**Background**

A coastal-security contractor builds and runs its own boats. It needs an uncrewed surface vessel that searches coastal water for submarines and mines. The boat dips an active sonar on a cable and carries side-scan sonar below its hull. It travels by road and is launched by hoist.

**Goals**

- Search at 8 knots without propeller cavitation, and dash at 12 knots.
- Search for 72 hours on one filling of marine diesel, and listen with the engine stopped.
- Lower the dipping sonar to 200 m and recover it within 5 minutes.
- Hold the side-scan arrays at least 1 m below the hull, and cameras and aerials at least 1.1 m above the sea.
- Right itself after a knock-down.
- Let the largest machine come out without cutting the structure.

**Constraints**

- Volume: 6 boats a year.
- Length up to 6.5 m, draught up to 2.2 m, and mass up to 2.3 t with fuel.
- On the road, with the whip aerial off: up to 2.5 m wide, and 3.2 m from lowest to highest point.
- Propulsion power 50 kW, main supply 350 V DC, protection IP56.
- The dipping sonar is supplied: 160 mm across, 560 mm long, 45 kg, on an 8 mm cable. The side-scan arrays are supplied too: one a side, each 580 x 80 x 40 mm.
- Everything outside lives in sea water, and everything inside in salt air.
- The maker is a marine fabricator. It has no hall for laminating large shells by hand, and its lathe cannot take a shaft 1.5 m long.

**Design reasoning**

**What the sea and the road ask**

I start with energy. At 14 knots, which leaves a sixth in hand over the dash, I estimate a drag of 2.3 kN. That is 2.3 kN x 7.2 m/s = 17 kW of thrust power, or about 33 kW at the shaft with a propeller of 50% efficiency, so 50 kW is enough. At 8 knots the drag is about 0.9 kN. With sonar, computers and losses I allow 9 kW, so 72 hours take 650 kWh.

A battery alone loses at once: at 18 kWh for 150 kg, 650 kWh weigh 5.4 t. A diesel geared to the shaft would be lighter than a generator and motor, but it must run whenever the boat moves. I choose a 55 kW generator set on a 350 V bus with one 18 kWh battery, which gives two hours at 9 kW with the engine stopped. At 0.3 kg/kWh the search burns 195 kg. The tank holds 285 litres, about 240 kg.

The road decides the keel. From the hull's bottom to the top of the weather sensor is already 2.28 m. Arrays 1 m lower bring the height to about 3.4 m, over the limit, so the keel has to move. A lifting keel would need a trunk as tall as the hull, just where the generator stands. I fold the keel sideways instead, by hoist, about a fore-and-aft hinge.

**Five bays in a narrow hull**

The hull is 5,800 mm long and 1,110 mm wide, with a wave-piercing reverse bow. Four bulkheads divide it. Behind an empty bow lies the fuel, then the generator, then motor, battery and winch, then steering. Fuel forward leaves the middle to the heavy machines, but it costs trim: I expect 1.5 degrees by the bow when full and 1.3 by the stern when dry.

The sonar cannot drop straight from its winch, because it would almost touch the keel's pod. Over the stern it would hang right behind propeller and rudder. I put a wet well ahead of the keel, where the array hangs 1,100 mm clear of the pod's nose. The cable runs aft from the drum to a turning sheave, then forward through a conduit to the well.

Without a laminating hall, I press the shells in phenolic: hull 10 mm thick, deck 8 mm. No core could leave a one-piece hull past the reverse bow, so I mould it in halves, bond them and tape the seam inside with 3 mm of glass and epoxy. Ribs and collars get draft. Bulkheads and soles are routed phenolic laminate, bedded in adhesive that takes up the mouldings' scatter. The moulds are large for six boats a year, and that volume isn't shown to be workable yet: I still need quotes for them and for a press that takes halves 5.8 m long. Phenolic is brittle, so the shells' stress in a slam must be worked out before release, and slamming is the first thing to test on the hull.

**A keel that folds and still carries ballast**

The keel has to right the boat, so I hang ballast in the pod: ten stainless plates of 600 x 200 x 20 mm, 18.6 kg each, 186 kg in all. I estimate the whole keel at 420 kg and its moment about the hinge at 3.4 kN m when it lies level.

Two stainless spars carry it, 55 mm fore and aft by 70 mm across. The ballast lies aft, so the aft spar takes about 2.5 kN m at 1 g sideways: 2.5 kN m / 44,900 mm3 = 56 MPa. Each spar is welded right through to a knuckle on a 40 mm pin. A tongue above the pin is drawn against a stop by an M20 screw 100 mm from the axis. The aft screw sees 2.5 kN m / 0.1 m = 25 kN, about 102 MPa. Its preload must exceed that load, and the tightening torque is still to be set. Fin and pod are thin shells round this skeleton, and both flood, which also couples the arrays to the sea.

**Pushing and steering**

The motor drives directly: 50 kW at 2,500 rpm is 191 N m, with peaks of 290. The jaw coupling is rated at 325 N m. The shaft's 28 mm coupling seat sees 67 MPa at the peak, before its keyway is counted, and the 27.6 mm groove beside the bearing nut's thread sees 70. Fatigue at both notches has yet to be calculated. The 35 mm tail shaft is 1,537 mm long, too long for the lathe, so I buy it machined and join it to a short turned shaft with a muff.

At standstill, 50 kW through a 260 mm propeller cannot push harder than momentum allows: the cube root of 2 x density x disc area x power squared, 6.5 kN. A double-row angular bearing takes this into a welded frame. The five-bladed propeller and its strut are cast in bronze and machined. Its narrow, cambered blades suit the quiet search; by my estimate they stay free of cavitation up to 9 knots and cavitate in a dash. Nobody listens then, but cavitation can also pit the blades and cost thrust. That stays open: both must be estimated for 12 knots, and the blades widened if they fall short.

The rudder's 60 mm stock bends under an estimated 2.7 kN m at full helm and 14 knots: 127 MPa. Helm torque is then about 275 N m. The 2,500 N actuator has its shortest lever, 124 mm, at one end of the 35 degree travel, and still gives 309 N m.

**Winch**

Array and cable weigh 67 kg in air, or 0.66 kN. On a full drum of 220 mm radius that asks 145 N m; the gear motor gives 440, which leaves room for heave. On the middle layer it hauls 172.5 mm x 5.76 rad/s = 0.99 m/s. Of 250 m of cable, 240 m can run out, with seven turns left on the barrel.

**How the pieces are made**

At six boats a year I avoid special tooling for metal parts, apart from patterns for the two bronze castings. Frames, tank, sheave brackets and ballast are laser-cut 316 plate, folded or welded where needed. Bushes and sheaves are acetal or bronze. The fairings between hull and keel have curved sides, and two of them a rim that follows the hull, so I print them in PA12. Engine, motor, battery, drives, pumps and sonars are bought.

**Lines, assembly and service**

The main power cables run to port and the signal trunks to starboard, through glands or sealed boxes on the bulkheads. The pod's cable crosses the hinge with slack. The exhaust rises to a gooseneck before it falls to the transom, and each bilge hose loops above its outlet. Air enters through the mast and a float valve that shuts if the mast goes under.

I join the hull first, then fit strut, stern tube and the finished keel. Bulkheads and machines go in from above and the tail shaft from astern, and cables and hoses follow before the deck is bonded on. After that, service is through flush hatches to starboard. The generator needs more: mast, lifting hatch and cable conduit come off, and the set is split at its bell housing. On the outline I assume, it then passes with only 15 mm to spare.

**Check against the brief**

- Length: met, 5.82 m over the transom anode.
- Draught: met, 1.88 m with half a tank and under 2 m when full.
- Mass: met by estimate, about 2,000 kg; to be weighed.
- Six boats a year: not shown yet; it needs the quotes for the moulds and the press.
- Road size: met, 1.74 m wide with the keel folded and held by two screwed props, and 2.83 m high with the whip off.
- Side-scan depth: met, 1.1 m below the hull's lowest point.
- Cameras and aerials: met, the lowest lens is 1.3 m above the sea.
- Dipping depth: met, 240 m. Recovery of all 240 m takes about 4 minutes: met.
- Power and voltage: met, 50 kW and 350 V.
- Dash of 12 knots and quiet search at 8: to be tested.
- 72 hours: to be tested, with about a tenth of the fuel in hand, as the pickup ends 57 mm above the tank's bottom. That rests on 0.3 kg/kWh, which a 55 kW set may not reach at a steady 9 kW: its maker's fuel curve must show it, or the set must charge the battery in bursts. Engine-off listening: met, on the battery.
- Self-righting: to be tested; I estimate the centre of gravity 80 mm below the centre of buoyancy.
- IP56: to be tested.
- Supplied sonars: met; the well is 190 mm wide at its narrowest, and the side-scan arrays screw onto the pod's frames.
- Sea water and salt air: to be tested, with zinc anodes on hull and pod.
- Launch by hoist: missed, and not safe yet, as the boat and its model have no lifting eyes, and with the keel folded its weight lies 3.4 kN m / 19.6 kN = 0.17 m off centre, so that it could roll or slide out of slings. Before release it needs eyes that are anchored in the hull's structure and proof-loaded with the keel folded. Still to be worked out are their places about the centre of gravity with the keel folded and down, the heel at which the boat then hangs, and the load's way from each eye through the bulkheads' adhesive into the brittle shells.
- Largest machine out without cutting: not shown yet, as 15 mm is too little to trust to an assumed outline. The chosen set's drawing must confirm it, or the hatch must grow; then to be tried on the first boat.

One more test belongs to the shaft. I estimate its first whirl at 3,300 rpm, a third above top speed, and that depends on how stiffly the hull holds the strut.

design.py (build123d, millimetres) builds the pieces and their assembly, and ends with product, the parts list, where each made piece names the folder of its shop programs. Its other words: bodies: what moves as one, the first standing still; joins: how the copies of a body hold; joints: a tree, each at 0 in the pose drawn; after: joints that move first; holds_by: the pair that keeps a setting, or hand, or load; stops: copies that meet at the end of a range; loops: pins that close a linkage; couples: gears, screws, belts and cables; cables: drawn only; order: each copy with the way it comes from, and how far; show: about six seconds of the product at work; stands: false if it is held, hung or bolted down; comes_out: pulls right out; yearly: how many are made in a year; spec: the ratings, loads, sizes and flows of such a product; drives: what moves each axis; balances: it walks, flies, swims or balances. Part 1 of 5:

FILE: design.py
import math
from functools import cache

from build123d import *


# x runs aft from the bow tip, y to starboard, z up from the underside of the pod.
LOW = (Align.CENTER, Align.CENTER, Align.MIN)
GLUE = 0.1  # bond line
SCREW_HEAD = {3: (5.5, 2.5), 4: (7, 3), 5: (8.5, 4), 6: (10, 5), 8: (13, 6), 10: (16, 8), 12: (18, 10), 16: (24, 14), 20: (30, 17)}  # ISO 4762: head, key
CLEAR = {3: 3.4, 4: 4.5, 5: 5.5, 6: 6.6, 8: 9, 10: 11, 12: 13.5, 16: 17.5, 20: 22}
UP, DOWN, AFT, AHEAD, STARBOARD, PORT = (0, 0, 1), (0, 0, -1), (1, 0, 0), (-1, 0, 0), (0, 1, 0), (0, -1, 0)


def facing(at, way):
    """A place whose z points that way."""
    return Plane(at, x_dir=(0, 1, 0) if abs(Vector(way).X) > 0.5 else (1, 0, 0), z_dir=way).location


def grid(x, y, dx, dy):
    return [(x + i * dx, y + j * dy) for i in (-1, 1) for j in (-1, 1)]


def ring(d, count, first=0):
    return [(d / 2 * math.cos(a), d / 2 * math.sin(a)) for k in range(count) for a in [math.radians(first + 360 * k / count)]]


def about(at, places):
    return [(p[0] - at[0], p[1] - at[1]) for p in places]


def turned(outline):
    """The half section (radius, z) of a round piece."""
    with BuildSketch(Plane.XZ) as half:
        Polygon(*outline, align=None)
    return half.sketch


def round_part(*outline):
    with BuildPart() as piece:
        revolve(turned(outline), Axis.Z)
    return piece.part


def bent(line, thick, radius, plane):
    """The section of a folded sheet along its middle line."""
    with BuildSketch(plane) as section:
        with BuildLine():
            FilletPolyline(*line, radius=radius + thick / 2)
        trace(line_width=thick)
    return section.sketch


def span(x0, x1, y0, y1, z0, z1):
    return Solid.make_box(x1 - x0, y1 - y0, z1 - z0, Plane((x0, y0, z0)))


def rod(at, way, d, length):
    return Solid.make_cylinder(d / 2, length, Plane(facing(at, way)))


# ---------------------------------------------------------------- hull and deck lines
LENGTH, BEAM = 5800, 1110
HULL_WALL, DECK_WALL = 10, 8
STEM_HEAD = 268
# x at the sheer, half breadth, sheer height
SHEER = [(STEM_HEAD, 7, 2012), (300, 31, 2017), (400, 78, 2031), (800, 215, 2070), (1330, 330, 2094), (1870, 425, 2110), (2560, 515, 2124),
         (3050, 548, 2131), (3550, BEAM / 2, 2135), (4150, 530, 2130), (4760, 462, 2121), (5300, 382, 2115), (LENGTH, 292, 2112)]
# x at the sheer, how far ahead of that the station meets the keel, keel height, flare of the side, height of the bilge
BOTTOM = [(STEM_HEAD, 268, 1486, 1, 20), (300, 282, 1438, 3, 30), (400, 284, 1408, 8, 60), (800, 215, 1366, 20, 100), (1330, 120, 1332, 30, 95), (1870, 45, 1318, 34, 90),
          (2560, 0, 1317, 32, 105), (3050, 0, 1326, 26, 115), (3550, 0, 1346, 22, 110), (4150, 0, 1386, 18, 80), (4760, 0, 1436, 14, 45), (5300, 5, 1480, 12, 25), (LENGTH, 12, 1522, 12, 18)]
HUMP_TOP, HUMP_HIGH = 2565, 2592
# x, shoulder's half breadth and height, half breadth of the crown, crown height, blend at the shoulder, forward sweep of the centre line
CROWN = [(STEM_HEAD, 6, 2014, 4, 2015, 0.8, 0), (300, 25, 2029, 12, 2035, 0.8, 0), (400, 62, 2062, 28, 2080, 0.8, 0), (560, 104, 2106, 46, 2136, 0.8, 0), (800, 166, 2152, 72, 2194, 0.8, 15),
         (1330, 256, 2216, 112, 2286, 0.7, 70), (1870, 342, 2258, 150, 2350, 0.6, 160), (2330, 410, 2280, 170, 2388, 0.5, 230), (2400, 412, 2304, 170, 2410, 0.45, 245),
         (2480, 398, 2384, 175, 2484, 0.3, 260), (2560, 388, 2452, 190, 2551, 0.2, 268), (2630, 392, 2464, 225, HUMP_TOP, 0.15, 268), (2900, 402, 2466, 300, HUMP_TOP, 0.12, 160),
         (3250, 408, 2466, 325, HUMP_TOP, 0.12, 0), (3400, 408, 2466, 325, HUMP_TOP, 0.12, -10), (3800, 404, 2464, 305, 2584, 0.12, -40), (4080, 394, 2460, 280, HUMP_HIGH, 0.15, -90), (4280, 384, 2428, 255, 2556, 0.25, -130),
         (4385, 384, 2366, 225, 2492, 0.4, -140), (4455, 398, 2296, 195, 2428, 0.55, -140), (4540, 400, 2268, 180, 2404, 0.6, -140), (4900, 366, 2228, 170, 2344, 0.6, -95),
         (5400, 312, 2166, 140, 2222, 0.6, -30), (LENGTH, 268, 2126, 120, 2138, 0.6, 0)]
LIP_FROM, LIP_DEEP, LIP_GAP, LIP_THICK = 800, 35, 1, 5.3  # the deck's bonding lip


def faired(rows, x):
    """The row at x, on curves that pass through the given rows and never overshoot them."""
    rates = [[(v - u) / (b[0] - a[0]) for u, v in zip(a, b)] for a, b in zip(rows, rows[1:])]
    slopes = [rates[0], *([2 * p * q / (p + q) if p * q > 0 else 0 for p, q in zip(a, b)] for a, b in zip(rates, rates[1:])), rates[-1]]
    k = min(max(sum(r[0] <= x for r in rows) - 1, 0), len(rows) - 2)
    h = rows[k + 1][0] - rows[k][0]
    t = (x - rows[k][0]) / h
    return [(1 + 2 * t) * (1 - t) ** 2 * a + t * (1 - t) ** 2 * h * p + t * t * (3 - 2 * t) * b + t * t * (t - 1) * h * q
            for a, b, p, q in zip(rows[k], rows[k + 1], slopes[k], slopes[k + 1])][1:]


def stations(rows, first, last, split):
    """Places to loft through: first, last and the rows between them, each bay divided into steps of split at most."""
    xs = [first, *(r[0] for r in rows if first + 10 < r[0] < last - 10), last]
    return [a + (b - a) * k / n for a, b in zip(xs, xs[1:]) for n in [math.ceil((b - a) / split)] for k in range(n)] + [last]


def both_sides(curves):
    """Starboard curves (lists of Bezier points), their images to port, and the lines that close them."""
    both, closed = [*curves, *([Vector(p.X, -p.Y, p.Z) for p in c[::-1]] for c in curves[::-1])], []
    for c, following in zip(both, both[1:] + both[:1]):
        closed += [c, [c[-1], following[0]]] if (c[-1] - following[0]).length > 1e-6 else [c]
    return closed


def symmetric(curves):
    return Wire([Edge.make_bezier(*c) if len(c) > 2 else Edge.make_line(*c) for c in both_sides(curves)])


def lofted(station, xs):
    """A loft through station(x) that is plated bay by bay, each patch tangent to the next."""
    faces = [Face(symmetric(station(x))) for x in (xs[0], xs[-1])]
    for a, b in zip(xs, xs[1:]):
        lead = lambda curve, near: [p + (q - p) * (b - a) / 0.3 for p, q in zip(curve, near)]
        for first, after, before, last in zip(*(both_sides(station(x)) for x in (a, a + 0.1, b - 0.1, b))):
            faces.append(Face.make_bezier_surface([first, lead(first, after), lead(last, before), last]))
    return Solid(Shell(faces))


def hull_station(x, wall):
    (half, top), (rake, keel, flare, bilge) = faired(SHEER, x), faired(BOTTOM, x)
    lean = rake / (top - keel)
    entry = math.hypot(1, (faired(SHEER, x + 1)[0] - half))
    half, keel, rim = half - wall * entry, keel + wall * 1.05, top + 1 + 2 * bool(wall)
    net = [(0, keel), (0.55 * half, keel + 0.25 * bilge), (half - flare, keel + bilge), (half - 0.6 * flare, keel + 0.45 * (top - keel)), (half, rim)]
    return symmetric([[Vector(x - lean * (top - z), y, z) for y, z in net]])


@cache
def hull_body(wall=0):
    """The hull to just over the sheer; with a wall, the room inside it."""
    return Solid.make_loft([hull_station(x, wall) for x in stations(SHEER, STEM_HEAD + 1.1 * wall + 2 * max(wall - HULL_WALL, 0), LENGTH - wall, 280)])


def from_sheer(z, lift=0):
    """All that lies between the sheer line and that height."""
    line = [Vector(x, -BEAM, faired(SHEER, x)[1] + lift) for x in stations(SHEER, STEM_HEAD - 20, LENGTH + 20, 100)]
    back = [line[-1], line[-1] + Vector(80, 0, 0), Vector(LENGTH + 100, -BEAM, z), Vector(-100, -BEAM, z), Vector(-100, -BEAM, line[0].Z), line[0]]
    return Solid.extrude(Face(Wire([Edge.make_spline(line), *(Edge.make_line(a, b) for a, b in zip(back, back[1:]))])), (0, 2 * BEAM, 0))


def deck_net(x):
    """Knuckle, shoulder, edge and middle of the crown."""
    (half, sheer), (wide, shoulder, crown, top, _, sweep) = faired(SHEER, x), faired(CROWN, x)
    sweep *= 400 < x < LENGTH - 50
    return [Vector(x - k * sweep, y, z) for y, z, k in ((half, sheer - 1, 0), (wide, shoulder, 0), (crown, top, 0.75), (0, top, 1.1))]


def deck_station(x, wall):
    net, blend, foot, tuck = deck_net(x), faired(CROWN, x)[4], [], 0.03 * (x > LENGTH - 50)
    if wall:
        along = [b - a for a, b in zip(deck_net(x - 5), deck_net(x + 5))]
        legs = [b - a for a, b in zip(net, net[1:])]
        for k in range(4):
            normal = sum((along[k].cross(leg).normalized() for leg in legs[max(k - 1, 0):k + 1]), Vector()).normalized()
            across = Vector(0, normal.Y * (k < 3), normal.Z)
            net[k] += across * (wall / across.length ** 2)
        half, sheer = faired(SHEER, x)
        inset = HULL_WALL + 1 + (LIP_GAP + LIP_THICK - 1) * min(max((x - 400) / (LIP_FROM - 400), 0), 1) + wall - DECK_WALL
        net[0] += (net[1] - net[0]) * min(max((net[0].Y - half + inset) / (net[0].Y - net[1].Y), 0.02), 0.5)
        foot = [Vector(x, net[0].Y + 0.7, sheer - LIP_DEEP - 20)]
    *foot, knuckle, shoulder, crown, middle = [p - Vector(tuck * (p.Z - SHEER[-1][2]), 0, 0) for p in foot + net]
    a, b, c = shoulder + (knuckle - shoulder) * blend, shoulder + (crown - shoulder) * (0.1 + blend / 2), crown + (middle - crown) * 0.2
    half_way = (c + middle) / 2
    return [*([p, knuckle] for p in foot), [knuckle, a], [a, shoulder, b], [b, crown, c], [c, half_way, Vector(half_way.X, 0, half_way.Z)]]


@cache
def deck_body(wall=0):
    """The deck with its hump, from just under the sheer; with a wall, the room under it."""
    return lofted(lambda x: deck_station(x, wall), stations(CROWN, STEM_HEAD + 5 * wall, LENGTH - 1.3 * wall, 300))


# ---------------------------------------------------------------- foils, pod and mast
# z, leading edge, trailing edge, thickness
FIN = [(215, 2980, 3735, 100), (1245, 2562, 3497, 120)]
RUDDER = [(855, 5520, 5674, 28), (1200, 5476, 5736, 52), (1550, 5440, 5762, 74)]
# x, half width, bottom, top
POD = [(2970, 5, 195, 205), (2978, 30, 168, 238), (3008, 60, 130, 272), (3085, 104, 84, 306), (3275, 164, 32, 336), (3560, 210, 3, 350), (3850, 220, 0, 350),
       (4200, 198, 16, 332), (4550, 148, 52, 294), (4800, 98, 86, 252), (4875, 72, 104, 234), (4906, 38, 132, 202), (4915, 5, 162, 172)]
PLINTH_SEAT, GASKET = HUMP_TOP + 3, 2
# z, nose, square aft end, half width there
PLINTH = [(PLINTH_SEAT + GASKET, 2344, 3188, 246), (2712, 2348, 3184, 242), (2826, 2476, 3160, 98)]
MAST = [PLINTH[-1], (3280, 2822, 3240, 66)]


def foil(z, nose, tail, thick, wall=0, edge=2.5):
    """A symmetric section with a blunt trailing edge; with a wall, the room inside it."""
    bulge = (thick / 2 - wall) / 0.75
    tail -= max(wall - 1, 0) * (tail - nose) / thick * 0.8
    nose += wall
    return symmetric([[Vector(nose, 0, z), Vector(nose + 0.05 * bulge, bulge, z), Vector(nose + 0.47 * (tail - nose), bulge, z), Vector(tail, edge if not wall else 1.5, z)]])


def pod_station(x, wall):
    half, low, high = faired(POD, x)
    slopes = [math.hypot(1, b - a) for a, b in zip(faired(POD, x), faired(POD, x + 1))]
    half, low, high = half - wall * slopes[0], low + wall * slopes[1], high - wall * slopes[2]
    mid, full = (low + high) / 2, 0.64
    return symmetric([[Vector(x, y, z) for y, z in ((0, end), (full * half, end + 0.04 * (mid - end)), (half, mid + full * (end - mid)), (half, mid))][::way] for end, way in ((low, 1), (high, -1))])


@cache
def pod_body(wall=0):
    return Solid.make_loft([pod_station(x, wall) for x in stations(POD, POD[0][0] + 1.6 * wall, POD[-1][0] - 1.6 * wall, 130)])


def bullet(z, nose, tail, half, wall=0):
    """Plan of the plinth and mast: a rounded point forward, square aft."""
    nose, tail, half = nose + 1.3 * wall, tail - wall, half - wall
    return symmetric([[Vector(nose, 0, z), Vector(nose, 0.3 * half, z), Vector(nose + 0.4 * (tail - nose), 0.95 * half, z), Vector(tail, half, z)]])


# ---------------------------------------------------------------- arrangement inside the hull
PANEL, SOLE, RIB, FLOOR, PAD_WALL = 12, 25, 8, 12, 14
COLLISION_X, TANK_X, ENGINE_X, AFT_X = 820, 2020, 3165, 4500  # forward faces of the bulkheads
TANK_SOLE, ENGINE_SOLE, WINCH_SOLE, SHELF = 1530, 1520, 1580, 1810  # top faces
GIRDER_Y = 230
TAPE_WIDE, TAPE = 220, 3  # laminate over the hull's centre seam: 12 MPa under a slam of 50 kPa
BED, DECK_BOND = 5, 5  # adhesive between the panels and the hull, and between the bulkheads and the deck; it takes up the mouldings' scatter
BED_END = 80  # a bed stops so far under the notch for the deck's lip; the cap, which is laid with the deck, does the rest
KEEL_X, KEEL_PAD, KEEL_PAD_Z, KEEL_BACKING = 2910, (460, 200), 1340, 10
BEDDING, LINED_D = 1, 20  # epoxy over the hinge base and under its backing plate; it also lines the holes for the cable and the lock switches
KEEL_BOLTS = grid(KEEL_X, 0, 70, 75) + grid(KEEL_X, 0, 190, 75)
HINGES = (KEEL_X - 130, KEEL_X + 130)
KEEL_CABLE, LOCK_SWITCHES = (KEEL_X, 22), [(x, -70) for x in HINGES]  # over the lock screws' tips
SHAFT_SLOPE, PROP_AT = 11, (5280, 0, 1168)
SHAFT = Plane(PROP_AT, x_dir=STARBOARD, z_dir=(-math.cos(math.radians(SHAFT_SLOPE)), 0, math.sin(math.radians(SHAFT_SLOPE))))  # its z runs forward from the propeller
STERN_TUBE_D, STERN_TUBE_WALL, STERN_TUBE = 48.3, 3.2, (1030, 1360)
POTTING_D, POTTING = 55, (1060, 1312)  # the stern tube floats in resin, which sets while a dummy shaft holds it in line with the strut
FLOORS = (KEEL_X - 500, KEEL_X - 236, KEEL_X + 236, 4000)
STRUT_X, STRUT_PAD, STRUT_PAD_Z, STRUT_BACKING = 5078, (190, 130), 1480, 6
STRUT_BOLTS = grid(STRUT_X, 0, 68, 42)
STRUT_FLOORS, STRUT_FLOOR_TOP = tuple(STRUT_X + k * (STRUT_PAD[0] + FLOOR) / 2 for k in (-1, 1)), 1580  # a floor from bilge to bilge at each end of the strut's pad keeps it from rocking
LIMBER_D, LIMBERS = 20, [(x, k * y, z) for x, y, z in zip(FLOORS + STRUT_FLOORS, (30, 135, 135, 55, 95, 95), (1346, 1361, 1371, 1406, 1485, 1502)) for k in (-1, 1)]
WELL, WELL_D, WELL_TOP, WELL_MOUTH = (1790, 150), 200, 1700, 40  # ahead of the keel: the array clears the pod by 1,100, or 30 degrees of pitch, at any heel
WINCH_Y, SHEAVE_R, LEAD_Z = 300, 100, 2290  # the sonar cable runs aft to a flat turning sheave, and then forward to the well
CONDUIT_AT, TURN_AT = (WELL[1], LEAD_Z), (AFT_X - 135, WELL[1] + SHEAVE_R, LEAD_Z)
TURN_BOLTS = [(TURN_AT[1] + k * 32, LEAD_Z) for k in (-1, 1)]
RUDDER_X, RUDDER_TUBE_D, RUDDER_COLLAR = 5530, 90, (1480, 1560)  # a fifth of the blade lies ahead of the stock, and its quarter chord 10 behind: it trails
SEACOCK, SEACOCK_Z = (2880, 330), 1440  # under the engine hatch
# the boat floats level at z 1880 with half a tank, and trims 1.5 degrees by the bow when full and 1.3 by the stern when dry; all outlets stay above the sea
EXHAUST_D, DUCT_D, BILGE_D, OUTLET_Z = 75, 50, 25, 2040
EXHAUST_HOSE, DUCT_HOSE, FILL_HOSE, WATER_HOSE, VENT_HOSE, FUEL_HOSE = 86, 58, 48, 25, 24, 14  # outside, for bores of 75, 50, 38, 19, 16 and 8
EXHAUST_OUT, DUCT_OUT, STERN_OUT, ANODE_STUDS = (-170, 2000), (-60, OUTLET_Z), (150, OUTLET_Z), [(-60, 1620), (60, 1620)]  # y, z in the transom
SIDE_OUTS = (1985, 2075, 3205, 4080)  # x in the starboard side: three bilge pumps and the cooler
EXHAUST_Y, MANIFOLD, ELBOW_X, RISER_X = -350, (-170, 2170), 2705, 3065
INTAKE = (2780, 130, 2090)  # the solenoid of the engine's air shut-off flap, under its filter
EXHAUST_FALL = [(ENGINE_X, EXHAUST_Y, 2360), (5620, EXHAUST_OUT[0], 2012)]  # from the gooseneck, 480 above the sea, it falls 1 in 7
DUCT_FALL = [(4400, DUCT_OUT[0], 2380), (5640, *DUCT_OUT)]  # the battery's gas duct rises 500 above the sea, and drains 1 in 4 to its flap
ANODE, ANODE_STRAP, ANODE_STUD, ANODE_COLLAR = (70, 25), 4, (26, 20), (24, 3)  # stud: inside and outside the transom
TRANSOM_OUT = Vector(SHEER[-1][2] - BOTTOM[-1][2], 0, -BOTTOM[-1][1]).normalized()
# in the plinth, on the deck to port of the lifting hatch
AIR_AT, AIR_D, MAST_BOX_AT, COAX_AT, TANK_VENT_AT, VACUUM_AT, DECK_SEAT = (2780, -55), 112, (3050, -45), (2920, -45), (2575, -28), (2660, -45), PLINTH_SEAT - 13
AIR_SPIGOT = (100, 70)
TAPER = 0.6  # draft of ribs and collars

TANK_PLAN, TANK_NOTCH, TANK_TOP, TANK_WALL = [(880, 168), (1150, 235), (1970, 345)], (1630, 20), 2145, 4  # plan: x, half width; the notch clears the well
TANK_BOLTS = [(x + way * 24, y) for x, way, ys in ((TANK_PLAN[0][0], -1, (-125, 0, 125)), (TANK_PLAN[-1][0], 1, (-290, -150, -10)), (TANK_NOTCH[0], 1, (260,))) for y in ys]
# The set sways 0.7 at 1 g, and its mounts' cups stop it at 3; its rails stand 30 or more from seacock, coolers, silencer and start battery
GENSET_AT, MOUNT_HIGH, RAIL_Y, SNUB = (2590, 0, ENGINE_SOLE + 40), 40, 225, 3
GENSET_FEET = grid(GENSET_AT[0], 0, 390, RAIL_Y)
START_BATTERY_AT, START_BATTERY = (2275, 330), (210, 80, 170)
WATERLOCK_AT, WATERLOCK = ((ELBOW_X + RISER_X) / 2, EXHAUST_Y), (460, 110, 330)
AIR_COOLER_AT, AIR_COOLER = (2590, 340), (280, 100, 300)
MOTOR_FEET = grid(3410, 0, 90, 210)
THRUST_X = 3797
THRUST_BOLTS = grid(THRUST_X, 0, 72, 170)
BATTERY_AT, BATTERY = (4192, -255), (495, 270, 540)
BATTERY_BOLTS = grid(*BATTERY_AT, BATTERY[0] / 2 + 20, 80)
COOLER_AT, COOLER = (3690, -355), (170, 150, 170)
COOLER_BOLTS = grid(*COOLER_AT, COOLER[0] / 2 + 14, 50)
TRANSMITTER_AT, TRANSMITTER = (4290, 255), (340, 230, 220)
TRANSMITTER_BOLTS = grid(*TRANSMITTER_AT, TRANSMITTER[0] / 2 + 14, 80)
DRUM_X, DRUM_Z, FRAME, FRAME_GAP = 3480, 2050, 8, 208
FRAME_BOLTS = [(x, WINCH_Y + k * (FRAME_GAP / 2 - 36)) for x in (3222, 3742) for k in (-1, 1)]
POWER_AT, POWER = (4810, -190), (340, 280, 180)
POWER_BOLTS = grid(*POWER_AT, POWER[0] / 2 + 14, 110)
CASE_AT, CASE_FEET = (4810, 190, SHELF + 20), (150, 155)
TILLER, RAM_LENGTH = 160, 465
RAM_X = RUDDER_X - RAM_LENGTH
POST_BOLTS = [(RAM_X + x, TILLER + y) for x, y in ring(62, 4, 45)]
RUDDER_STOPS, RUDDER_STOP = [(RUDDER_X + k * 90, 44) for k in (-1, 1)], (30, 30)  # solid posts, which the tiller meets before the ram's stroke ends: diameter, height
SENSOR_BOLTS = [(RUDDER_X + k * 16, -95) for k in (-1, 1)]
STOWED_PROPS = [(5080, 335), (5140, 328)]  # the keel's transport props stand on studs under the aft hatch
# on the bulkheads: y, z
INVERTER_AT, INVERTER = (-350, 1990), (220, 280, 100)
INVERTER_BOLTS = grid(*INVERTER_AT, 85, INVERTER[1] / 2 + 12)
SERVO_AT, SERVO = (-10, 2160), (220, 240, 90)
SERVO_BOLTS = grid(*SERVO_AT, 85, SERVO[1] / 2 + 12)
GOOSENECK_AT, GOOSENECK = (EXHAUST_Y, 2290), (110, 260, 150)
GOOSENECK_BOLTS = [(EXHAUST_Y + k * (GOOSENECK[0] / 2 + 12), GOOSENECK_AT[1]) for k in (-1, 1)]
EXTINGUISHER_AT, EXTINGUISHER = (400, 1860), (110, 300, 100)
EXPANSION_AT, EXPANSION, EXPANSION_CAP = (270, 2380), (140, 110, 90), (50, 25)  # the coolant's highest point, filled through the winch hatch
# the aft bay breathes through the winch bay, as the tank bay does by the conduit, and the winch bay through the engine bay and the mast
BREATHERS = {ENGINE_X: (60, 2480), AFT_X: (60, 2420)}
JUNCTION, JUNCTION_EAR = (160, 120, 60), 70
TANK_JUNCTION, FORE_JUNCTION, AFT_JUNCTION = (-40, 2260), (190, 1900), (40, 1900)
# three pumps stand at the low ends of their bays, 2 to 5 above the bottom; the middle one draws from 22 under the motor
FORE_PUMP, MID_PUMP, AFT_PUMP, PUMP_EAR = (20, 1370), (0, 1383), (60, 1477), 48
# the tank bay's pump hangs 220 under its hatch; its strum lies loose in the sump, and is drawn up by its hose
TANK_PUMP_AT, TANK_PUMP, STRUM_AT, STRUM = (320, 1900), (110, 100, 85), (1975, 60), (44, 50)
SEPARATOR_AT, SEPARATOR = (230, 2020), (90, 200, 85)
DC_Y, GENERATOR_DC, INVERTER_DC, SIGNAL_Z = -85, 1850, 1910, 1930
FORE_LINK, AFT_LINK, DATA_LINK, COAX, SONAR_LINK = ((y, SIGNAL_Z) for y in (150, 90, 190, 230, 270))
SERVO_FEED, SONAR_FEED = (DC_Y, 2060), (DC_Y, 1970)
BATTERY_DC, SEA_IN, STOP_LINK = (-220, 1900), (-265, 1660), (105, 1892)
FORE_RAIL, FORE_DATA, FORE_COAX, AFT_RAIL, FORE_BOND, AFT_BOND = (150, 1870), (125, 1900), (75, 1900), (-10, 1880), (-160, 1605), (120, 1620)
FUEL_FEED, FUEL_RETURN, FUEL_VENT = (70, 2193), (-220, 2193), (-180, 2260)
# thread, and places by bulkhead
BULKHEAD_GLANDS = {32: {TANK_X: [FUEL_VENT], ENGINE_X: [(DC_Y, GENERATOR_DC), SEA_IN], AFT_X: [(DC_Y, GENERATOR_DC), (DC_Y, INVERTER_DC), BATTERY_DC]},
                   20: {TANK_X: [FUEL_FEED, FUEL_RETURN], ENGINE_X: [FORE_BOND, FORE_COAX], AFT_X: [FORE_LINK, DATA_LINK, COAX, SONAR_LINK, SONAR_FEED, AFT_BOND]}}


def ears(at, dy, dz):
    return [(at[0] + k * dy, at[1] + k * dz) for k in (-1, 1)]


def between(rows, z):
    (z0, *low), (z1, *high) = rows
    return [z, *(a + (b - a) * (z - z0) / (z1 - z0) for a, b in zip(low, high))]


def hose_hole(x, fall=EXHAUST_FALL, d=EXHAUST_HOSE):
    return [tuple(round(v) for v in between(fall, x + PANEL / 2)[1:])], d + 6, False


WATERLOCK_BOLTS, AIR_COOLER_BOLTS, START_BATTERY_BOLTS = (ears(at, size[0] / 2 + 14, 0) for at, size in ((WATERLOCK_AT, WATERLOCK), (AIR_COOLER_AT, AIR_COOLER), (START_BATTERY_AT, START_BATTERY)))
EXTINGUISHER_BOLTS, TANK_PUMP_BOLTS, SEPARATOR_BOLTS = (ears(at, 0, size[1] / 2 + 12) for at, size in ((EXTINGUISHER_AT, EXTINGUISHER), (TANK_PUMP_AT, TANK_PUMP), (SEPARATOR_AT, SEPARATOR)))
EXPANSION_BOLTS = ears(EXPANSION_AT, EXPANSION[0] / 2 + 12, 0)
# places, size, and whether the holes are tapped; plain holes open into a sealed box, or are filled with sealant round their hose or bolt
BULKHEAD_HOLES = {
    COLLISION_X: [],
    TANK_X: [(TANK_PUMP_BOLTS + SEPARATOR_BOLTS, 6, True), (ears(FORE_PUMP, PUMP_EAR, 0) + ears(TANK_JUNCTION, 0, JUNCTION_EAR), 5, True), ([TANK_JUNCTION], 16, False), ([CONDUIT_AT], 26, False)],
    ENGINE_X: [(INVERTER_BOLTS + GOOSENECK_BOLTS + EXTINGUISHER_BOLTS + EXPANSION_BOLTS, 6, True), (ears(FORE_JUNCTION, 0, JUNCTION_EAR) + ears(MID_PUMP, PUMP_EAR, 0), 5, True),
               ([FORE_LINK, FORE_RAIL, FORE_DATA], 16, False), ([CONDUIT_AT], 26, False), hose_hole(ENGINE_X)],
    AFT_X: [(SERVO_BOLTS, 6, True), (ears(AFT_JUNCTION, 0, JUNCTION_EAR) + ears(AFT_PUMP, PUMP_EAR, 0), 5, True), ([AFT_LINK, AFT_RAIL, STOP_LINK, SERVO_FEED], 16, False),
            (TURN_BOLTS, CLEAR[12], False), hose_hole(AFT_X), hose_hole(AFT_X, DUCT_FALL, DUCT_HOSE)]}
for size, glands in BULKHEAD_GLANDS.items():
    for x, places in glands.items():
        BULKHEAD_HOLES[x].append((places, size, True))
for x, at in BREATHERS.items():
    BULKHEAD_HOLES[x].append(([at], 32, True))
SOLE_HOLES = {
    TANK_SOLE: [(TANK_BOLTS, 10, True)],
    ENGINE_SOLE: [(GENSET_FEET, 10, True), (WATERLOCK_BOLTS + AIR_COOLER_BOLTS + START_BATTERY_BOLTS, 8, True)],
    WINCH_SOLE: [(MOTOR_FEET + THRUST_BOLTS + BATTERY_BOLTS + FRAME_BOLTS, 10, True), (COOLER_BOLTS + TRANSMITTER_BOLTS, 8, True)],
    SHELF: [(POWER_BOLTS + grid(*CASE_AT[:2], *CASE_FEET) + POST_BOLTS + SENSOR_BOLTS, 8, True), (RUDDER_STOPS, 12, True), (STOWED_PROPS, 20 + 2 * GLUE, False),
            ([(RUDDER_X, 0)], RUDDER_TUBE_D - 2 + 2 * GLUE, False)]}


def cone(x, y, z0, z1, d0, lean=TAPER):
    """A round upright with draft: d0 across at z0, its sides leaning in."""
    return Solid.make_cone(d0 / 2, d0 / 2 - (z1 - z0) * math.tan(math.radians(lean)), z1 - z0, Plane((x, y, z0)))


def rib(place, length, width, deep, lean=TAPER):
    """A rib or pad with draft, sized at its top; it reaches down from place."""
    grow = 2 * deep * math.tan(math.radians(lean))
    return Solid.make_loft([Wire.make_rect(length + g, width + g, Plane(place).offset(z)) for g, z in ((grow, -deep), (0, 0))], True)


PADS = [((KEEL_X, 0, KEEL_PAD_Z), KEEL_PAD), ((STRUT_X, 0, STRUT_PAD_Z), STRUT_PAD), ((*SEACOCK, SEACOCK_Z), (66, 66))]
SEAM = GLUE / 2  # no core leaves the reverse bow, so the hull is moulded in halves and laminated together


def well_mouth(body, d):
    """The edge where the well, so wide, meets the bottom."""
    return [e for e in body.edges() if e.center().Z < TANK_SOLE and all(abs(math.dist(tuple(e @ t)[:2], WELL) - d / 2) < 3 for t in (0, 0.5, 1))]


@cache
def hull_outside():
    """The hull as the female mould sees it, with its recesses and wells."""
    with BuildPart() as hull:
        add(hull_body())
        add(cone(*WELL, 1300, WELL_TOP + 5, WELL_D), mode=Mode.SUBTRACT)
        fillet(well_mouth(hull, WELL_D), WELL_MOUTH)
        for at, (length, width) in PADS:
            add(rib(Pos(*at), length + 1, width + 1, 50, 3), mode=Mode.SUBTRACT)
        add(cone(RUDDER_X, 0, RUDDER_COLLAR[0], RUDDER_COLLAR[1] + 5, RUDDER_TUBE_D + 2 * GLUE), mode=Mode.SUBTRACT)
    return hull.part


def floors_and_pads(coat=0):
    """With a coat of that thickness on them."""
    pads = [rib(Pos(x, y, z + PAD_WALL + coat), length + 22 + 2 * coat, width + 22 + 2 * coat, 60 + coat, 3) for (x, y, z), (length, width) in PADS]
    floors = [rib(Pos(x, 0, 1470 + coat), FLOOR + 2 * coat, 2 * GIRDER_Y, 160) for x in FLOORS]
    return pads + floors + [rib(Pos(x, 0, STRUT_FLOOR_TOP + coat), FLOOR + 2 * coat, BEAM, 160) for x in STRUT_FLOORS]


def hull_room(gap=0):
    """The room in the hull less its collars, so far from the laminate."""
    collar = WELL_D + 2 * (HULL_WALL + gap)
    with BuildPart() as room:
        add(hull_body(HULL_WALL + gap))
        add(cone(*WELL, 1300, WELL_TOP, collar), mode=Mode.SUBTRACT)
        fillet(well_mouth(room, collar), WELL_MOUTH - HULL_WALL - gap)
        add(cone(RUDDER_X, 0, *RUDDER_COLLAR, RUDDER_TUBE_D + 2 * (HULL_WALL + gap)), mode=Mode.SUBTRACT)
    return room.part


@cache
def hull_inside():
    """The room in the hull, less its girders, floors, pads and collars."""
    with BuildPart() as room:
        add(hull_room())
        for a, b, top in ((TANK_X + PANEL + 10, ENGINE_X - 6, ENGINE_SOLE), (ENGINE_X + PANEL + 10, AFT_X - 10, WINCH_SOLE)):
            add([rib(Pos((a + b) / 2, y, top - SOLE - GLUE), b - a, RIB, 220) for y in (-GIRDER_Y, GIRDER_Y)], mode=Mode.SUBTRACT)
        for web in floors_and_pads():
            add(web, mode=Mode.SUBTRACT)
    return room.part


def skin_plane(body, through, way):
    """A plane on the skin, where a line leaves the body; its z points outward."""
    at, normal = max(body.find_intersection_points(Axis(through, way)), key=lambda hit: hit[0].dot(Vector(way)))
    return Plane(at, z_dir=normal * math.copysign(1, normal.dot(Vector(way))))


@cache
def on_topside(x):
    return skin_plane(hull_body(), (x, 0, OUTLET_Z), STARBOARD)


def into(plane, deep, d, length):
    """A hole that starts so deep under a plane."""
    return tuple(plane.offset(-deep).origin), tuple(-plane.z_dir), d, length


def on_transom(y, z, out=0):
    """A plane on the raked transom, or so far outside it; its z points outward."""
    return Plane((LENGTH + (SHEER[-1][2] - z) * TRANSOM_OUT.Z / TRANSOM_OUT.X, y, z), x_dir=STARBOARD, z_dir=TRANSOM_OUT).offset(out)


def hull_holes(side):
    """Mouth, way, size and depth of what is drilled in that half."""
    holes = [((x, y, KEEL_PAD_Z), UP, CLEAR[16], 26) for x, y in KEEL_BOLTS] + [((x, y, STRUT_PAD_Z), UP, CLEAR[12], 26) for x, y in STRUT_BOLTS]
    holes += [*(((*at, KEEL_PAD_Z), UP, LINED_D, 26) for at in (KEEL_CABLE, *LOCK_SWITCHES)), ((*SEACOCK, SEACOCK_Z), UP, 34, 30)]
    holes += [into(on_transom(*at), -1, d, 20 + 0.3 * d) for places, d in (([EXHAUST_OUT], EXHAUST_D), ([DUCT_OUT], DUCT_D), ([STERN_OUT], BILGE_D), (ANODE_STUDS, CLEAR[8])) for at in places]
    holes += [into(on_topside(x), -1, BILGE_D, 26) for x in SIDE_OUTS] + [((x - FLOOR, y, z), AFT, LIMBER_D, 2 * FLOOR + 6) for x, y, z in LIMBERS]
    return [h for h in holes if h[0][1] * side > 0] + [(tuple(SHAFT.offset(STERN_TUBE[0]).origin), tuple(SHAFT.z_dir), POTTING_D, 340)]


def beside(side, reach=900):
    """All that lies to that side of the centre seam."""
    return span(-200, LENGTH + 200, *sorted((side * SEAM, side * reach)), -200, 3000)


@cache
def hull_shell():
    with BuildPart() as shell:
        add(hull_outside())
        add(hull_inside(), mode=Mode.SUBTRACT)
        add(from_sheer(HUMP_HIGH), mode=Mode.SUBTRACT)
    return shell.part


def hull_half(side):
    with BuildPart() as half:
        add(hull_shell())
        add(beside(side), mode=Mode.INTERSECT)
        add([rod(*hole) for hole in hull_holes(side)], mode=Mode.SUBTRACT)
    return half.part


def make_hull_port():
    return hull_half(-1)


def make_hull_starboard():
    return hull_half(1)


def seam_strip(gap=0):
    return span(-200, LENGTH + 200, -TAPE_WIDE / 2 - gap, TAPE_WIDE / 2 + gap, 1200, SHEER[0][2] - 6)


def make_seam_tape():
    """Laid wet inside the centre seam from stem to transom, over the floors and pads, and drilled with the hull."""
    with BuildPart() as clear:
        add(hull_body(HULL_WALL + TAPE))
        for web in floors_and_pads(TAPE):
            add(web, mode=Mode.SUBTRACT)
    with BuildPart() as tape:
        add(hull_room(GLUE))
        add(seam_strip(), mode=Mode.INTERSECT)
        for web in floors_and_pads():
            add(web, mode=Mode.SUBTRACT)
        add(clear.part, mode=Mode.SUBTRACT)
        add([rod(*hole) for hole in hull_holes(-1)[:-1] + hull_holes(1)], mode=Mode.SUBTRACT)
    return tape.part


def lip_station(x):
    """The lip's lower edge is drawn in at its sides and ends."""
    middle = (LIP_FROM + LENGTH) / 2
    low = middle + 0.998 * (x - middle)
    return [[Vector(at, faired(SHEER, at)[0] - HULL_WALL - LIP_GAP - taper, faired(SHEER, at)[1] + rise) for at, taper, rise in ((low, 1.2, -LIP_DEEP), (x, 0, 2))]]


def deck_lip():
    return lofted(lip_station, stations(SHEER, LIP_FROM + 50, LENGTH - 30, 800))


def plinth_seat():
    return Solid.make_loft([bullet(HUMP_TOP - 5, *PLINTH[0][1:]), bullet(PLINTH_SEAT, *PLINTH[0][1:], 0.3)], True)


@cache
def deck_outside():
    """With a flat seat for the plinth."""
    with BuildPart() as deck:
        add(deck_body())
        add(plinth_seat())
    return deck.part


@cache
def deck_inside():
    with BuildPart() as room:
        add(deck_body(DECK_WALL))
        add(cone(*AIR_AT, HUMP_TOP - 20, PLINTH_SEAT, AIR_D + 1, 1))
        add([cone(x, y, DECK_SEAT, HUMP_TOP - 2, d, -15) for places, d in ((plinth_screws("deck"), 20), (DECK_FITTINGS, 34)) for x, y in places], mode=Mode.SUBTRACT)
    return room.part


def plinth_screws(through=None):
    """Along the plinth's edge, 30 inside it: all, or those that pass through the "deck" or the lifting "hatch"."""
    _, nose, tail, half = PLINTH[0]
    edge = max(bullet(0, nose, tail, half, 30).edges(), key=lambda e: e.center().Y)
    aft, *sides = sorted((tuple(round(v) for v in edge.position_at(t))[:2] for t in (0.98, 0.74, 0.54, 0.34)), reverse=True)
    places = {"deck": [(x, k * y) for x, y in ((nose + 95, 25), (tail - 42, aft[1]), (tail - 42, 70)) for k in (-1, 1)] + [(x, -y) for x, y in sides], "hatch": sides}
    return places[through] if through else places["deck"] + places["hatch"]


MAST_GLANDS, MAST_BOX_SCREWS = [MAST_BOX_AT, COAX_AT], ears(MAST_BOX_AT, JUNCTION_EAR, 0)
DECK_FITTINGS = [*MAST_GLANDS, TANK_VENT_AT, VACUUM_AT]  # M20
FILLER_AT, FILLER_D, FILLER_DEEP = (1330, 190), 50, 70  # on the starboard foredeck


@cache
def filler_seat(out=0):
    """A plane on the deck at the fuel filler, or so far outside it."""
    return skin_plane(deck_layer(0), (*FILLER_AT, 0), UP).offset(out)


def leaning(degrees):
    """A way that leans so far from upright to starboard."""
    return 0, round(math.sin(math.radians(degrees)), 5), round(math.cos(math.radians(degrees)), 5)


# Flush hatches in the starboard deck: the way in which each lifts off; near, middle and far along that way; its corners on the skin
# The engine hatch, for service, lies in the lifting hatch, which reaches in under the plinth. With mast, lifting hatch and conduit off, the opening is 990 long and up to 530 wide:
# it passes the generator set split at its bell housing, the generator 400 across and the engine 465 x 670 in plan without its rails and elbow, with 15 to spare.
# The winch hatch passes 350 x 1,020: battery (270), motor (305) and drum (254) leave whole.
HATCHES = {"Tank": (leaning(40), (1740, 1900, 2050), [(1440, 326, 2140), (1985, 419, 2154), (1985, 120, 2370), (1440, 120, 2308)]),
           "Lifting": (leaning(45), (1720, 1950, 2120), [(2065, 428, 2160), (3130, 533, 2172), (3098, 55, 2565), (2500, 55, 2565), (2065, 175, 2345)]),
           "Engine": (leaning(45), (1720, 1950, 2120), [(2130, 385, 2202), (3060, 502, 2236), (3042, 285, 2560), (2560, 217, 2565), (2130, 218, 2322)]),
           "Winch": (leaning(45), (1740, 1950, 2120), [(3240, 530, 2182), (4330, 490, 2182), (4330, 245, 2557), (3240, 305, 2555)]),
           "Aft": (UP, (2100, 2300, 2500), [(4600, 45, 2400), (5200, 45, 2260), (5200, 330, 2190), (4600, 395, 2260)])}
HATCH_WALL, HATCH_GAP, HATCH_ROUND, HATCH_PITCH, HATCH_SINK = 6, 1, 55, 150, 11.4
HATCH_SCREW, SEAT_SCREW = 16, 20  # M5; the longer ones pass the plinth's seat
COAMING, COAMING_LAP, SCREW_IN, SEAT_IN, OPENING_IN = 24, 20, 11, 24, 36  # the coaming's underside below the skin; the rest count from the hatch's edge
SEAL_TAPE = 3  # the cover comes down on the coaming's seat and squeezes the foam by 30%


@cache
def deck_layer(wall):
    """The deck's body without its narrow bow, so far inside the skin."""
    return lofted(lambda x: deck_station(x, wall), stations(CROWN, CROWN[3][0], LENGTH - 30, 300))


def hatch_outline(name, inset, level):
    way, (_, middle, _), corners = HATCHES[name]
    plane = Plane((0, 0, 0), x_dir=AFT, z_dir=way).offset(level)
    outline = Wire.make_polygon([tuple(plane.to_local_coords(Vector(p)))[:2] for p in corners])
    return plane.from_local_coords(outline.fillet_2d(HATCH_ROUND, outline.vertices()).offset_2d((level - middle) * math.tan(math.radians(TAPER)) - inset))


def hatch_prism(name, inset):
    """The hatch's outline, drawn in by inset, with draft along its way."""
    near, _, far = HATCHES[name][1]
    return Solid.make_loft([hatch_outline(name, inset, level) for level in (near, far)], True)


@cache
def hatch_skin(name):
    """The lifting hatch carries its share of the plinth's seat."""
    return deck_layer(0) + plinth_seat() if name == "Lifting" else deck_layer(0)


def hatch_windows(name):
    return [hatch_prism("Engine", 0)] if name == "Lifting" else []


def hatch_holes(name):
    return [((x, y, PLINTH_SEAT), DOWN, CLEAR[6], 14) for x, y in plinth_screws("hatch") if name == "Lifting"]


def screw_length(plane):
    return SEAT_SCREW if plane.origin.Z > PLINTH_SEAT - GLUE else HATCH_SCREW


@cache
def hatch_screws(name):
    """Planes on the skin, one at each corner and the others evenly between; their z points outward."""
    way, (_, middle, _), _ = HATCHES[name]
    outline, spots, corner = hatch_outline(name, SCREW_IN, middle), [], (HATCH_ROUND - SCREW_IN) * 0.7
    for edge in outline.edges():
        whole = edge.length + 2 * corner
        count = round(whole / HATCH_PITCH)
        spots += [edge @ ((whole * k / count - corner) / edge.length) for k in range(1, count)] if edge.geom_type == GeomType.LINE else [edge @ 0.5]
    return [skin_plane(hatch_skin(name), spot, way) for spot in sorted(spots, key=lambda p: [round(v) for v in p])]


def hatch_cover(name):
    sunk = round_part((0, 1), (HATCH_SINK / 2 + 1, 1), (CLEAR[5] / 2, (CLEAR[5] - HATCH_SINK) / 2), (CLEAR[5] / 2, -HATCH_WALL - 5), (0, -HATCH_WALL - 5))
    with BuildPart() as cover:
        add(hatch_prism(name, HATCH_GAP))
        add(hatch_skin(name), mode=Mode.INTERSECT)
        add(deck_layer(HATCH_WALL), mode=Mode.SUBTRACT)
        add([plane.location * sunk for plane in hatch_screws(name)] + hatch_windows(name) + [rod(*hole) for hole in hatch_holes(name)], mode=Mode.SUBTRACT)
    return cover.part


def hatch_seal(name):
    with BuildPart() as seal:
        add(hatch_prism(name, SEAT_IN + 1) - hatch_prism(name, OPENING_IN - 1))
        add(deck_layer(DECK_WALL + GLUE - SEAL_TAPE), mode=Mode.INTERSECT)
        add(deck_layer(DECK_WALL + GLUE), mode=Mode.SUBTRACT)
    return seal.part


@cache
def hatch_seat(name):
    """The engine coaming's seat runs on under the lifting hatch, to which it is bonded."""
    edge = 1 - COAMING_LAP if name == "Engine" else HATCH_GAP / 2
    return (hatch_prism(name, edge) - hatch_prism(name, SEAT_IN)) & deck_layer(HATCH_WALL + GLUE)


def hatch_threads(name):
    """Blind, so that no water passes the seal."""
    return [into(plane, 0, 5, screw_length(plane) + 1.5) for plane in hatch_screws(name)]


def coaming(name):
    """A frame that is bonded under the deck's opening."""
    with BuildPart() as frame:
        add(hatch_prism(name, -COAMING_LAP) - hatch_prism(name, OPENING_IN))
        add(deck_layer(DECK_WALL + GLUE), mode=Mode.INTERSECT)
        add(hatch_seat(name))
        add(deck_layer(COAMING), mode=Mode.SUBTRACT)
        add([rod(*hole) for hole in hatch_threads(name)], mode=Mode.SUBTRACT)
    return frame.part


def make_tank_coaming():
    return coaming("Tank")


def make_lifting_coaming():
    return coaming("Lifting")


def make_engine_coaming():
    return coaming("Engine")


def make_winch_coaming():
    return coaming("Winch")


def make_aft_coaming():
    return coaming("Aft")


def make_tank_hatch():
    return hatch_cover("Tank")


def make_lifting_hatch():
    return hatch_cover("Lifting")


def make_engine_hatch():
    return hatch_cover("Engine")


def make_winch_hatch():
    return hatch_cover("Winch")


def make_aft_hatch():
    return hatch_cover("Aft")


def deck_holes():
    return [((x, y, PLINTH_SEAT), DOWN, CLEAR[6], 20) for x, y in plinth_screws("deck")] + [into(filler_seat(), -1, FILLER_D, 26)]


def deck_threads():
    return [((x, y, PLINTH_SEAT), DOWN, d, 16) for places, d in ((MAST_BOX_SCREWS, 5), (DECK_FITTINGS, 20)) for x, y in places]


DECK_HATCHES = [name for name in HATCHES if name != "Engine"]


def deck_openings():
    return [hatch_prism(name, 0) for name in DECK_HATCHES]


def make_deck():
    with BuildPart() as deck:
        add(deck_outside())
        add(from_sheer(0, GLUE), mode=Mode.SUBTRACT)
        add(deck_lip())
        add(deck_inside(), mode=Mode.SUBTRACT)
        add(deck_openings() + [rod(*hole) for hole in deck_holes() + deck_threads()], mode=Mode.SUBTRACT)
    return deck.part


def to_port(starboard):
    with BuildPart() as port:
        add(starboard.mirror(Plane.XZ))
    return port.part


def narrow_face(x):
    return Plane.YZ.offset(x if x < BEAM * 3 else x + PANEL)


def lip_notch(x):
    return faired(SHEER, x)[1] - LIP_DEEP - 10


@cache
def bulkhead_outline(x):
    """Clear of the hull and deck on its narrower face, and drawn in for the deck's lip. Drawn flat: y across, z up the sheet."""
    cut, notch = narrow_face(x), lip_notch(x)
    flat = lambda body: [cut.to_local_coords(f) for f in section(body, cut, mode=Mode.PRIVATE).faces()]
    below, above = flat(hull_body(HULL_WALL + BED)), flat(deck_body(DECK_WALL + DECK_BOND))
    neck = above[0].bounding_box().max.X - 1.5
    with BuildSketch() as outline:
        add(below)
        Polygon((neck, notch), (-neck, notch), (-neck - 300, notch - 900), (neck + 300, notch - 900), align=None, mode=Mode.INTERSECT)
        add(above)
        fillet([v for v in outline.vertices() if notch - 9 < v.Y < notch], 8)
    return outline.sketch


def bulkhead(x):
    outline = bulkhead_outline(x)
    with BuildPart() as panel:
        with BuildSketch():
            add(outline)
            for places, d, _ in BULKHEAD_HOLES[x]:
                with Locations(places):
                    Circle(d / 2, mode=Mode.SUBTRACT)
        extrude(amount=PANEL, dir=UP)
    return panel.part


def bulkhead_bed(x):
    """The adhesive between a bulkhead's edge and the hull."""
    slab = span(x, x + PANEL, -BEAM, BEAM, 1200, lip_notch(x) - BED_END)
    with BuildPart() as bed:
        add(hull_body(HULL_WALL + GLUE) & slab)
        add(seam_strip(GLUE) - hull_body(HULL_WALL + TAPE + GLUE), mode=Mode.SUBTRACT)
        add(Solid.extrude(section(hull_body(HULL_WALL + BED - GLUE), narrow_face(x), mode=Mode.PRIVATE).face().moved(Pos(-PANEL - 1, 0, 0)), (2 * PANEL + 2, 0, 0)), mode=Mode.SUBTRACT)
    return bed.part


def bulkhead_cap(x):
    """The adhesive from the bed's ends up to the deck's lip and over the bulkhead's top. It is heaped on before the deck comes down, and closes the bay.
    So held, the aft bulkhead gives 0.8 and bears 60 MPa under the turning sheave at the winch's rated pull, 2 x 2 kN."""
    low, lip = lip_notch(x) - BED_END, faired(SHEER, x + PANEL / 2)[1] - LIP_DEEP - 0.5
    panel = Solid.extrude(Plane.YZ.offset(x - 1) * bulkhead_outline(x).face(), (PANEL + 2, 0, 0))
    under_lip, under_deck = hull_body(HULL_WALL + GLUE) & span(x, x + PANEL, -BEAM, BEAM, low, lip), deck_body(DECK_WALL + GLUE) & span(x, x + PANEL, -BEAM, BEAM, lip, HUMP_HIGH)
    with BuildPart() as cap:
        add([under_lip, under_deck])
        add(panel, mode=Mode.SUBTRACT)
    return cap.part


def make_collision_bulkhead():
    return bulkhead(COLLISION_X)


def make_tank_bulkhead():
    return bulkhead(TANK_X)


def make_engine_bulkhead():
    return bulkhead(ENGINE_X)


def make_aft_bulkhead():
    return bulkhead(AFT_X)

def sole(top, first, last, windows=()):
    """A floor between two bulkheads; the gap round it is filled with adhesive. Windows: x, y, length, width, corner radius."""
    cut = Plane.XY.offset(top - SOLE)
    plan = [cut.to_local_coords(f) for f in section(hull_body(HULL_WALL + BED), cut, mode=Mode.PRIVATE).faces()]
    with BuildPart() as panel:
        with BuildSketch():
            add(plan)
            with Locations(((first + last) / 2, 0)):
                Rectangle(last - first - 2 * GLUE, BEAM + 100, mode=Mode.INTERSECT)
            for x, y, length, width, radius in windows:
                with Locations((x, y)):
                    RectangleRounded(length, width, radius, mode=Mode.SUBTRACT)
            for places, d, _ in SOLE_HOLES[top]:
                with Locations(places):
                    Circle(d / 2, mode=Mode.SUBTRACT)
        extrude(amount=SOLE, dir=UP)
    return panel.part


def make_tank_sole():
    return sole(TANK_SOLE, COLLISION_X + PANEL, TANK_X, [(WELL[0] + 100, WELL[1] + 100, 430, 430, 114), (TANK_X, 100, 260, 150, 20)])


def make_engine_sole():
    return sole(ENGINE_SOLE, TANK_X + PANEL + BED, ENGINE_X - BED, [(2525, 0, 1150, 360, 40), (SEACOCK[0] - 22, SEACOCK[1] + 70, 156, 244, 30)])


def make_winch_sole():
    return sole(WINCH_SOLE, ENGINE_X + PANEL + BED, AFT_X - BED, [(3570, 0, 940, 300, 40)])


def make_steering_shelf():
    return sole(SHELF, AFT_X + PANEL, LENGTH - 22, [(4720, 190, 360, 240, 30), (5207, 10, 354, 160, 30)])


# ---------------------------------------------------------------- fuel tank of 285 litres
TANK_HEAD, TANK_HEAD_BOLTS, BAFFLE_X = (1545, 185), ring(104, 6), 1350
TANK_NECK, TANK_RING, TANK_GASKET = (70, 124), 10, (2, 1.6)  # gasket: as cut, as squeezed
TANK_HEAD_Z = TANK_TOP + TANK_WALL + TANK_RING + TANK_GASKET[1]
FUEL_PORT, FUEL_VALVE = (38, 0, FUEL_FEED[1] - TANK_HEAD_Z), 65  # the shut-off valve is screwed straight into the tank head
TANK_HIGH = TANK_TOP - TANK_SOLE - TANK_WALL
TANK_FORE, TANK_KNEE, TANK_AFT = (x for x, _ in TANK_PLAN)


def tank_half(x):
    """Half the outer width at x."""
    return between(TANK_PLAN[:2] if x < TANK_KNEE else TANK_PLAN[1:], x)[1]


def tank_side(side, last):
    """One side with its share of each end."""
    t = TANK_WALL / 2
    fore, aft = TANK_FORE + t, last - t
    with BuildPart() as wall:
        extrude(bent([(fore, 0), *((x, side * (tank_half(x) - t)) for x in (fore, TANK_KNEE, aft)), (aft, TANK_NOTCH[1])], TANK_WALL, 6, Plane.XY), amount=TANK_HIGH, dir=UP)
    return wall.part


def make_tank_side():
    return tank_side(-1, TANK_AFT)


def make_tank_short_side():
    return tank_side(1, TANK_NOTCH[0])


def make_tank_notch_wall():
    """Drawn flat."""
    with BuildPart() as wall:
        with BuildSketch():
            Rectangle(TANK_AFT - TANK_NOTCH[0], TANK_HIGH, align=(Align.MIN, Align.MIN))
        extrude(amount=TANK_WALL)
    return wall.part


def tank_plate(beyond, holes):
    fore, aft, notch, wall = TANK_FORE - beyond, TANK_AFT + beyond, TANK_NOTCH[0] + beyond, TANK_NOTCH[1] + TANK_WALL + 3
    edge = lambda side, *xs: [(x, side * (tank_half(x) + 3)) for x in xs]
    with BuildPart() as plate:
        with BuildSketch() as outline:
            Polygon(*edge(-1, fore, TANK_KNEE, aft), (aft, wall), (notch, wall), *edge(1, notch, TANK_KNEE, fore), align=None)
            fillet(outline.vertices(), 6)
            for places, d in holes:
                with Locations(places):
                    Circle(d / 2, mode=Mode.SUBTRACT)
        extrude(amount=TANK_WALL)
    return plate.part


def make_tank_bottom():
    return tank_plate(42, [(TANK_BOLTS, CLEAR[10])])


def make_tank_lid():
    return tank_plate(3, [([TANK_HEAD], TANK_NECK[0])])


def neck_ring(thick, hole):
    with BuildPart() as piece:
        with BuildSketch():
            Circle(TANK_NECK[1] / 2)
            Circle(TANK_NECK[0] / 2, mode=Mode.SUBTRACT)
            with Locations(TANK_HEAD_BOLTS):
                Circle(hole / 2, mode=Mode.SUBTRACT)
        extrude(amount=thick)
    return piece.part


def make_tank_ring():
    """Welded on the lid, which closes its threads."""
    return neck_ring(TANK_RING, 5)


def make_tank_gasket():
    return neck_ring(TANK_GASKET[0], CLEAR[5])


def make_tank_baffle():
    with BuildPart() as baffle:
        with BuildSketch() as outline:
            Rectangle(2 * (tank_half(BAFFLE_X) - TANK_WALL) - 0.2, TANK_HIGH)
            chamfer(outline.vertices(), 50)
            with GridLocations(220, 240, 2, 2):
                Circle(45, mode=Mode.SUBTRACT)
        extrude(amount=TANK_WALL)
    return baffle.part


# ---------------------------------------------------------------- keel: hinge, spars and ballast
HINGE_Z, FIN_ROUND, FOLD = 1185, 60, 90
BASE, CHEEK, CHEEK_R, KNUCKLE, KNUCKLE_R = 20, 20, 50, 60, 45
BASE_Z, JAW = KEEL_PAD_Z - BEDDING - BASE, KNUCKLE + 1
PIN_D, PIN_HEAD, PIN_LENGTH, PIN_TAP, BUSH_D = 40, (50, 4), JAW + 2 * CHEEK, (10, 22), 46
CHEEK_TAB, CHEEK_XS = (60, 12), [x + k * (JAW + CHEEK) / 2 for x in HINGES for k in (-1, 1)]  # tabs in slots of the base locate the cheeks for welding
TONGUE, TONGUE_HIGH, LOCK_HIGH, LOCK_WASHER = 40, 123, 100, (21.4, 30.7, 3)
# The knuckle's foot is bevelled from both sides, and welded right through to the spar and ground flush: the joint has the spar's whole section.
# The aft spar's 2.5 kN m at 1 g sideways gives 56 MPa; a roll of 15 degrees each way gives a range of 29 MPa, under the weld's fatigue limit.
FOOT, FOOT_DEEP, FOOT_BEVEL, FOOT_LAND = 70, 125, 55, 6
STOP, RUN_OUT = (35, 80), 8  # the lock screw's full thread starts 48 under its head, and the block's, behind its counterbore, at 51
# Folded, each tongue lies level to starboard, and its lock screw draws a prop onto it from below. The props bear up against the hinge base 90 from the axis, in compression:
# of the keel's 3.4 kN m the aft one takes 28 kN, which is 43 MPa in the prop and 78 in the tongue. Either holds the keel alone
PROP_D, PROP_HIGH, PROP_BORE, PROP_TAP, PROP_STUD = 50, BASE_Z - HINGE_Z - TONGUE / 2 - 0.5, 28, 62, 80
SPAR, SPAR_SWEEP, SPAR_TOP, SPAR_FOOT = (55, FOOT), 21, HINGE_Z - FOOT_DEEP, 130
PLATE, BALLAST_PLATES, BALLAST, BALLAST_AT = 20, 5, (600, 200), (3710, 178)
BALLAST_RODS = [(BALLAST_AT[0] + k * 140, BALLAST_AT[1]) for k in (-1, 1)]
FRAME_Y = SPAR[1] / 2 + PLATE
BALLAST_Y = FRAME_Y + BALLAST_PLATES * PLATE
BALLAST_ROOM, BALLAST_ROD = 6, 370  # the shells' ribs and the rods leave room for plates that are rolled thick, and for their paint
SONAR_AT, SONAR, SONAR_SCREWS = (4330, 172), (580, 80, 35), (-250, 0, 250)
SKIN, POD_WALL = 7, 8
POD_DRAIN = ((3750, 25, -1), UP, 12, 20)  # fin and pod flood, which couples the side-scan arrays to the sea
# Three screws from starboard draw the pod's shells onto its frames; both shells come off for the arrays, the bolts and the anodes.
POD_SCREWS, POD_TAP, POD_POCKET, POD_BOSS = [(3200, 150), (3200, 235), (4690, 172)], (10, 26), 20, 24
POD_ANODE_AT, POD_ANODE = (3295, 178), (70, 25)
FAIRING_Z, FAIRING_GAP = HINGE_Z + FIN_ROUND + 3, 1.5


def spar_x(hinge, z):
    return hinge + (SPAR_TOP - z) * math.tan(math.radians(SPAR_SWEEP))


SPAR_BOLTS = [(round(spar_x(x, z), 1), z) for x in HINGES for z in (165, 225)]


def make_hinge_base():
    with BuildPart() as base:
        with BuildSketch():
            RectangleRounded(*KEEL_PAD, 10)
            for places, d in ((KEEL_BOLTS, 16), ([KEEL_CABLE], 14), (LOCK_SWITCHES, 12)):
                with Locations([(x - KEEL_X, y) for x, y in places]):
                    Circle(d / 2, mode=Mode.SUBTRACT)
            with Locations([(x - KEEL_X, 0) for x in CHEEK_XS]):
                Rectangle(CHEEK + 0.3, CHEEK_TAB[0] + 0.3, mode=Mode.SUBTRACT)
        extrude(amount=BASE)
    return base.part


def make_keel_backing():
    with BuildPart() as plate:
        with BuildSketch():
            RectangleRounded(KEEL_PAD[0] - 16, KEEL_PAD[1] + 4, 15)
            for places, d in ((KEEL_BOLTS, CLEAR[16]), ([KEEL_CABLE], 20), (LOCK_SWITCHES, 12.5)):
                with Locations([(x - KEEL_X, y) for x, y in places]):
                    Circle(d / 2, mode=Mode.SUBTRACT)
        extrude(amount=KEEL_BACKING)
    return plate.part


def make_keel_bedding():
    """Two layers and the linings of three holes, cast round waxed pins. The sea that stands in these holes meets only steel and resin, up to the gland and the switches' seals on the backing plate."""
    lined = [(KEEL_CABLE, 14), *((at, 12.5) for at in LOCK_SWITCHES)]
    with BuildPart() as bedding:
        for z, size in ((KEEL_PAD_Z - BEDDING, KEEL_PAD), (KEEL_PAD_Z + PAD_WALL + TAPE, (KEEL_PAD[0] - 16, KEEL_PAD[1] + 4))):
            with BuildSketch(Plane((KEEL_X, 0, z))):
                RectangleRounded(*size, 15)
            extrude(amount=BEDDING)
        add([rod((*at, KEEL_PAD_Z), UP, LINED_D - GLUE, PAD_WALL + TAPE) for at, _ in lined])
        add([rod((*at, BASE_Z), UP, d, 60) for at, d in lined + [(at, CLEAR[16]) for at in KEEL_BOLTS]], mode=Mode.SUBTRACT)
    return bedding.part


def make_hinge_cheek():
    with BuildPart() as cheek:
        with BuildSketch():
            Circle(CHEEK_R)
            Rectangle(2 * CHEEK_R, BASE_Z - HINGE_Z, align=(Align.CENTER, Align.MIN))
            Rectangle(CHEEK_TAB[0], BASE_Z - HINGE_Z + CHEEK_TAB[1], align=(Align.CENTER, Align.MIN))
            Circle(PIN_D / 2, mode=Mode.SUBTRACT)
        extrude(amount=CHEEK)
    return cheek.part


def make_stop_block():
    """The lock screw's thread runs along y through the origin."""
    top = BASE_Z - HINGE_Z - LOCK_HIGH
    with BuildPart() as block:
        add(span(-JAW / 2, JAW / 2, -STOP[0], 0, top - STOP[1], top))
        add(facing((0, 0, 0), PORT) * round_part((0, 0), (CLEAR[20] / 2, 0), (CLEAR[20] / 2, RUN_OUT), (10, RUN_OUT + 0.6), (10, STOP[0]), (0, STOP[0])), mode=Mode.SUBTRACT)
    return block.part
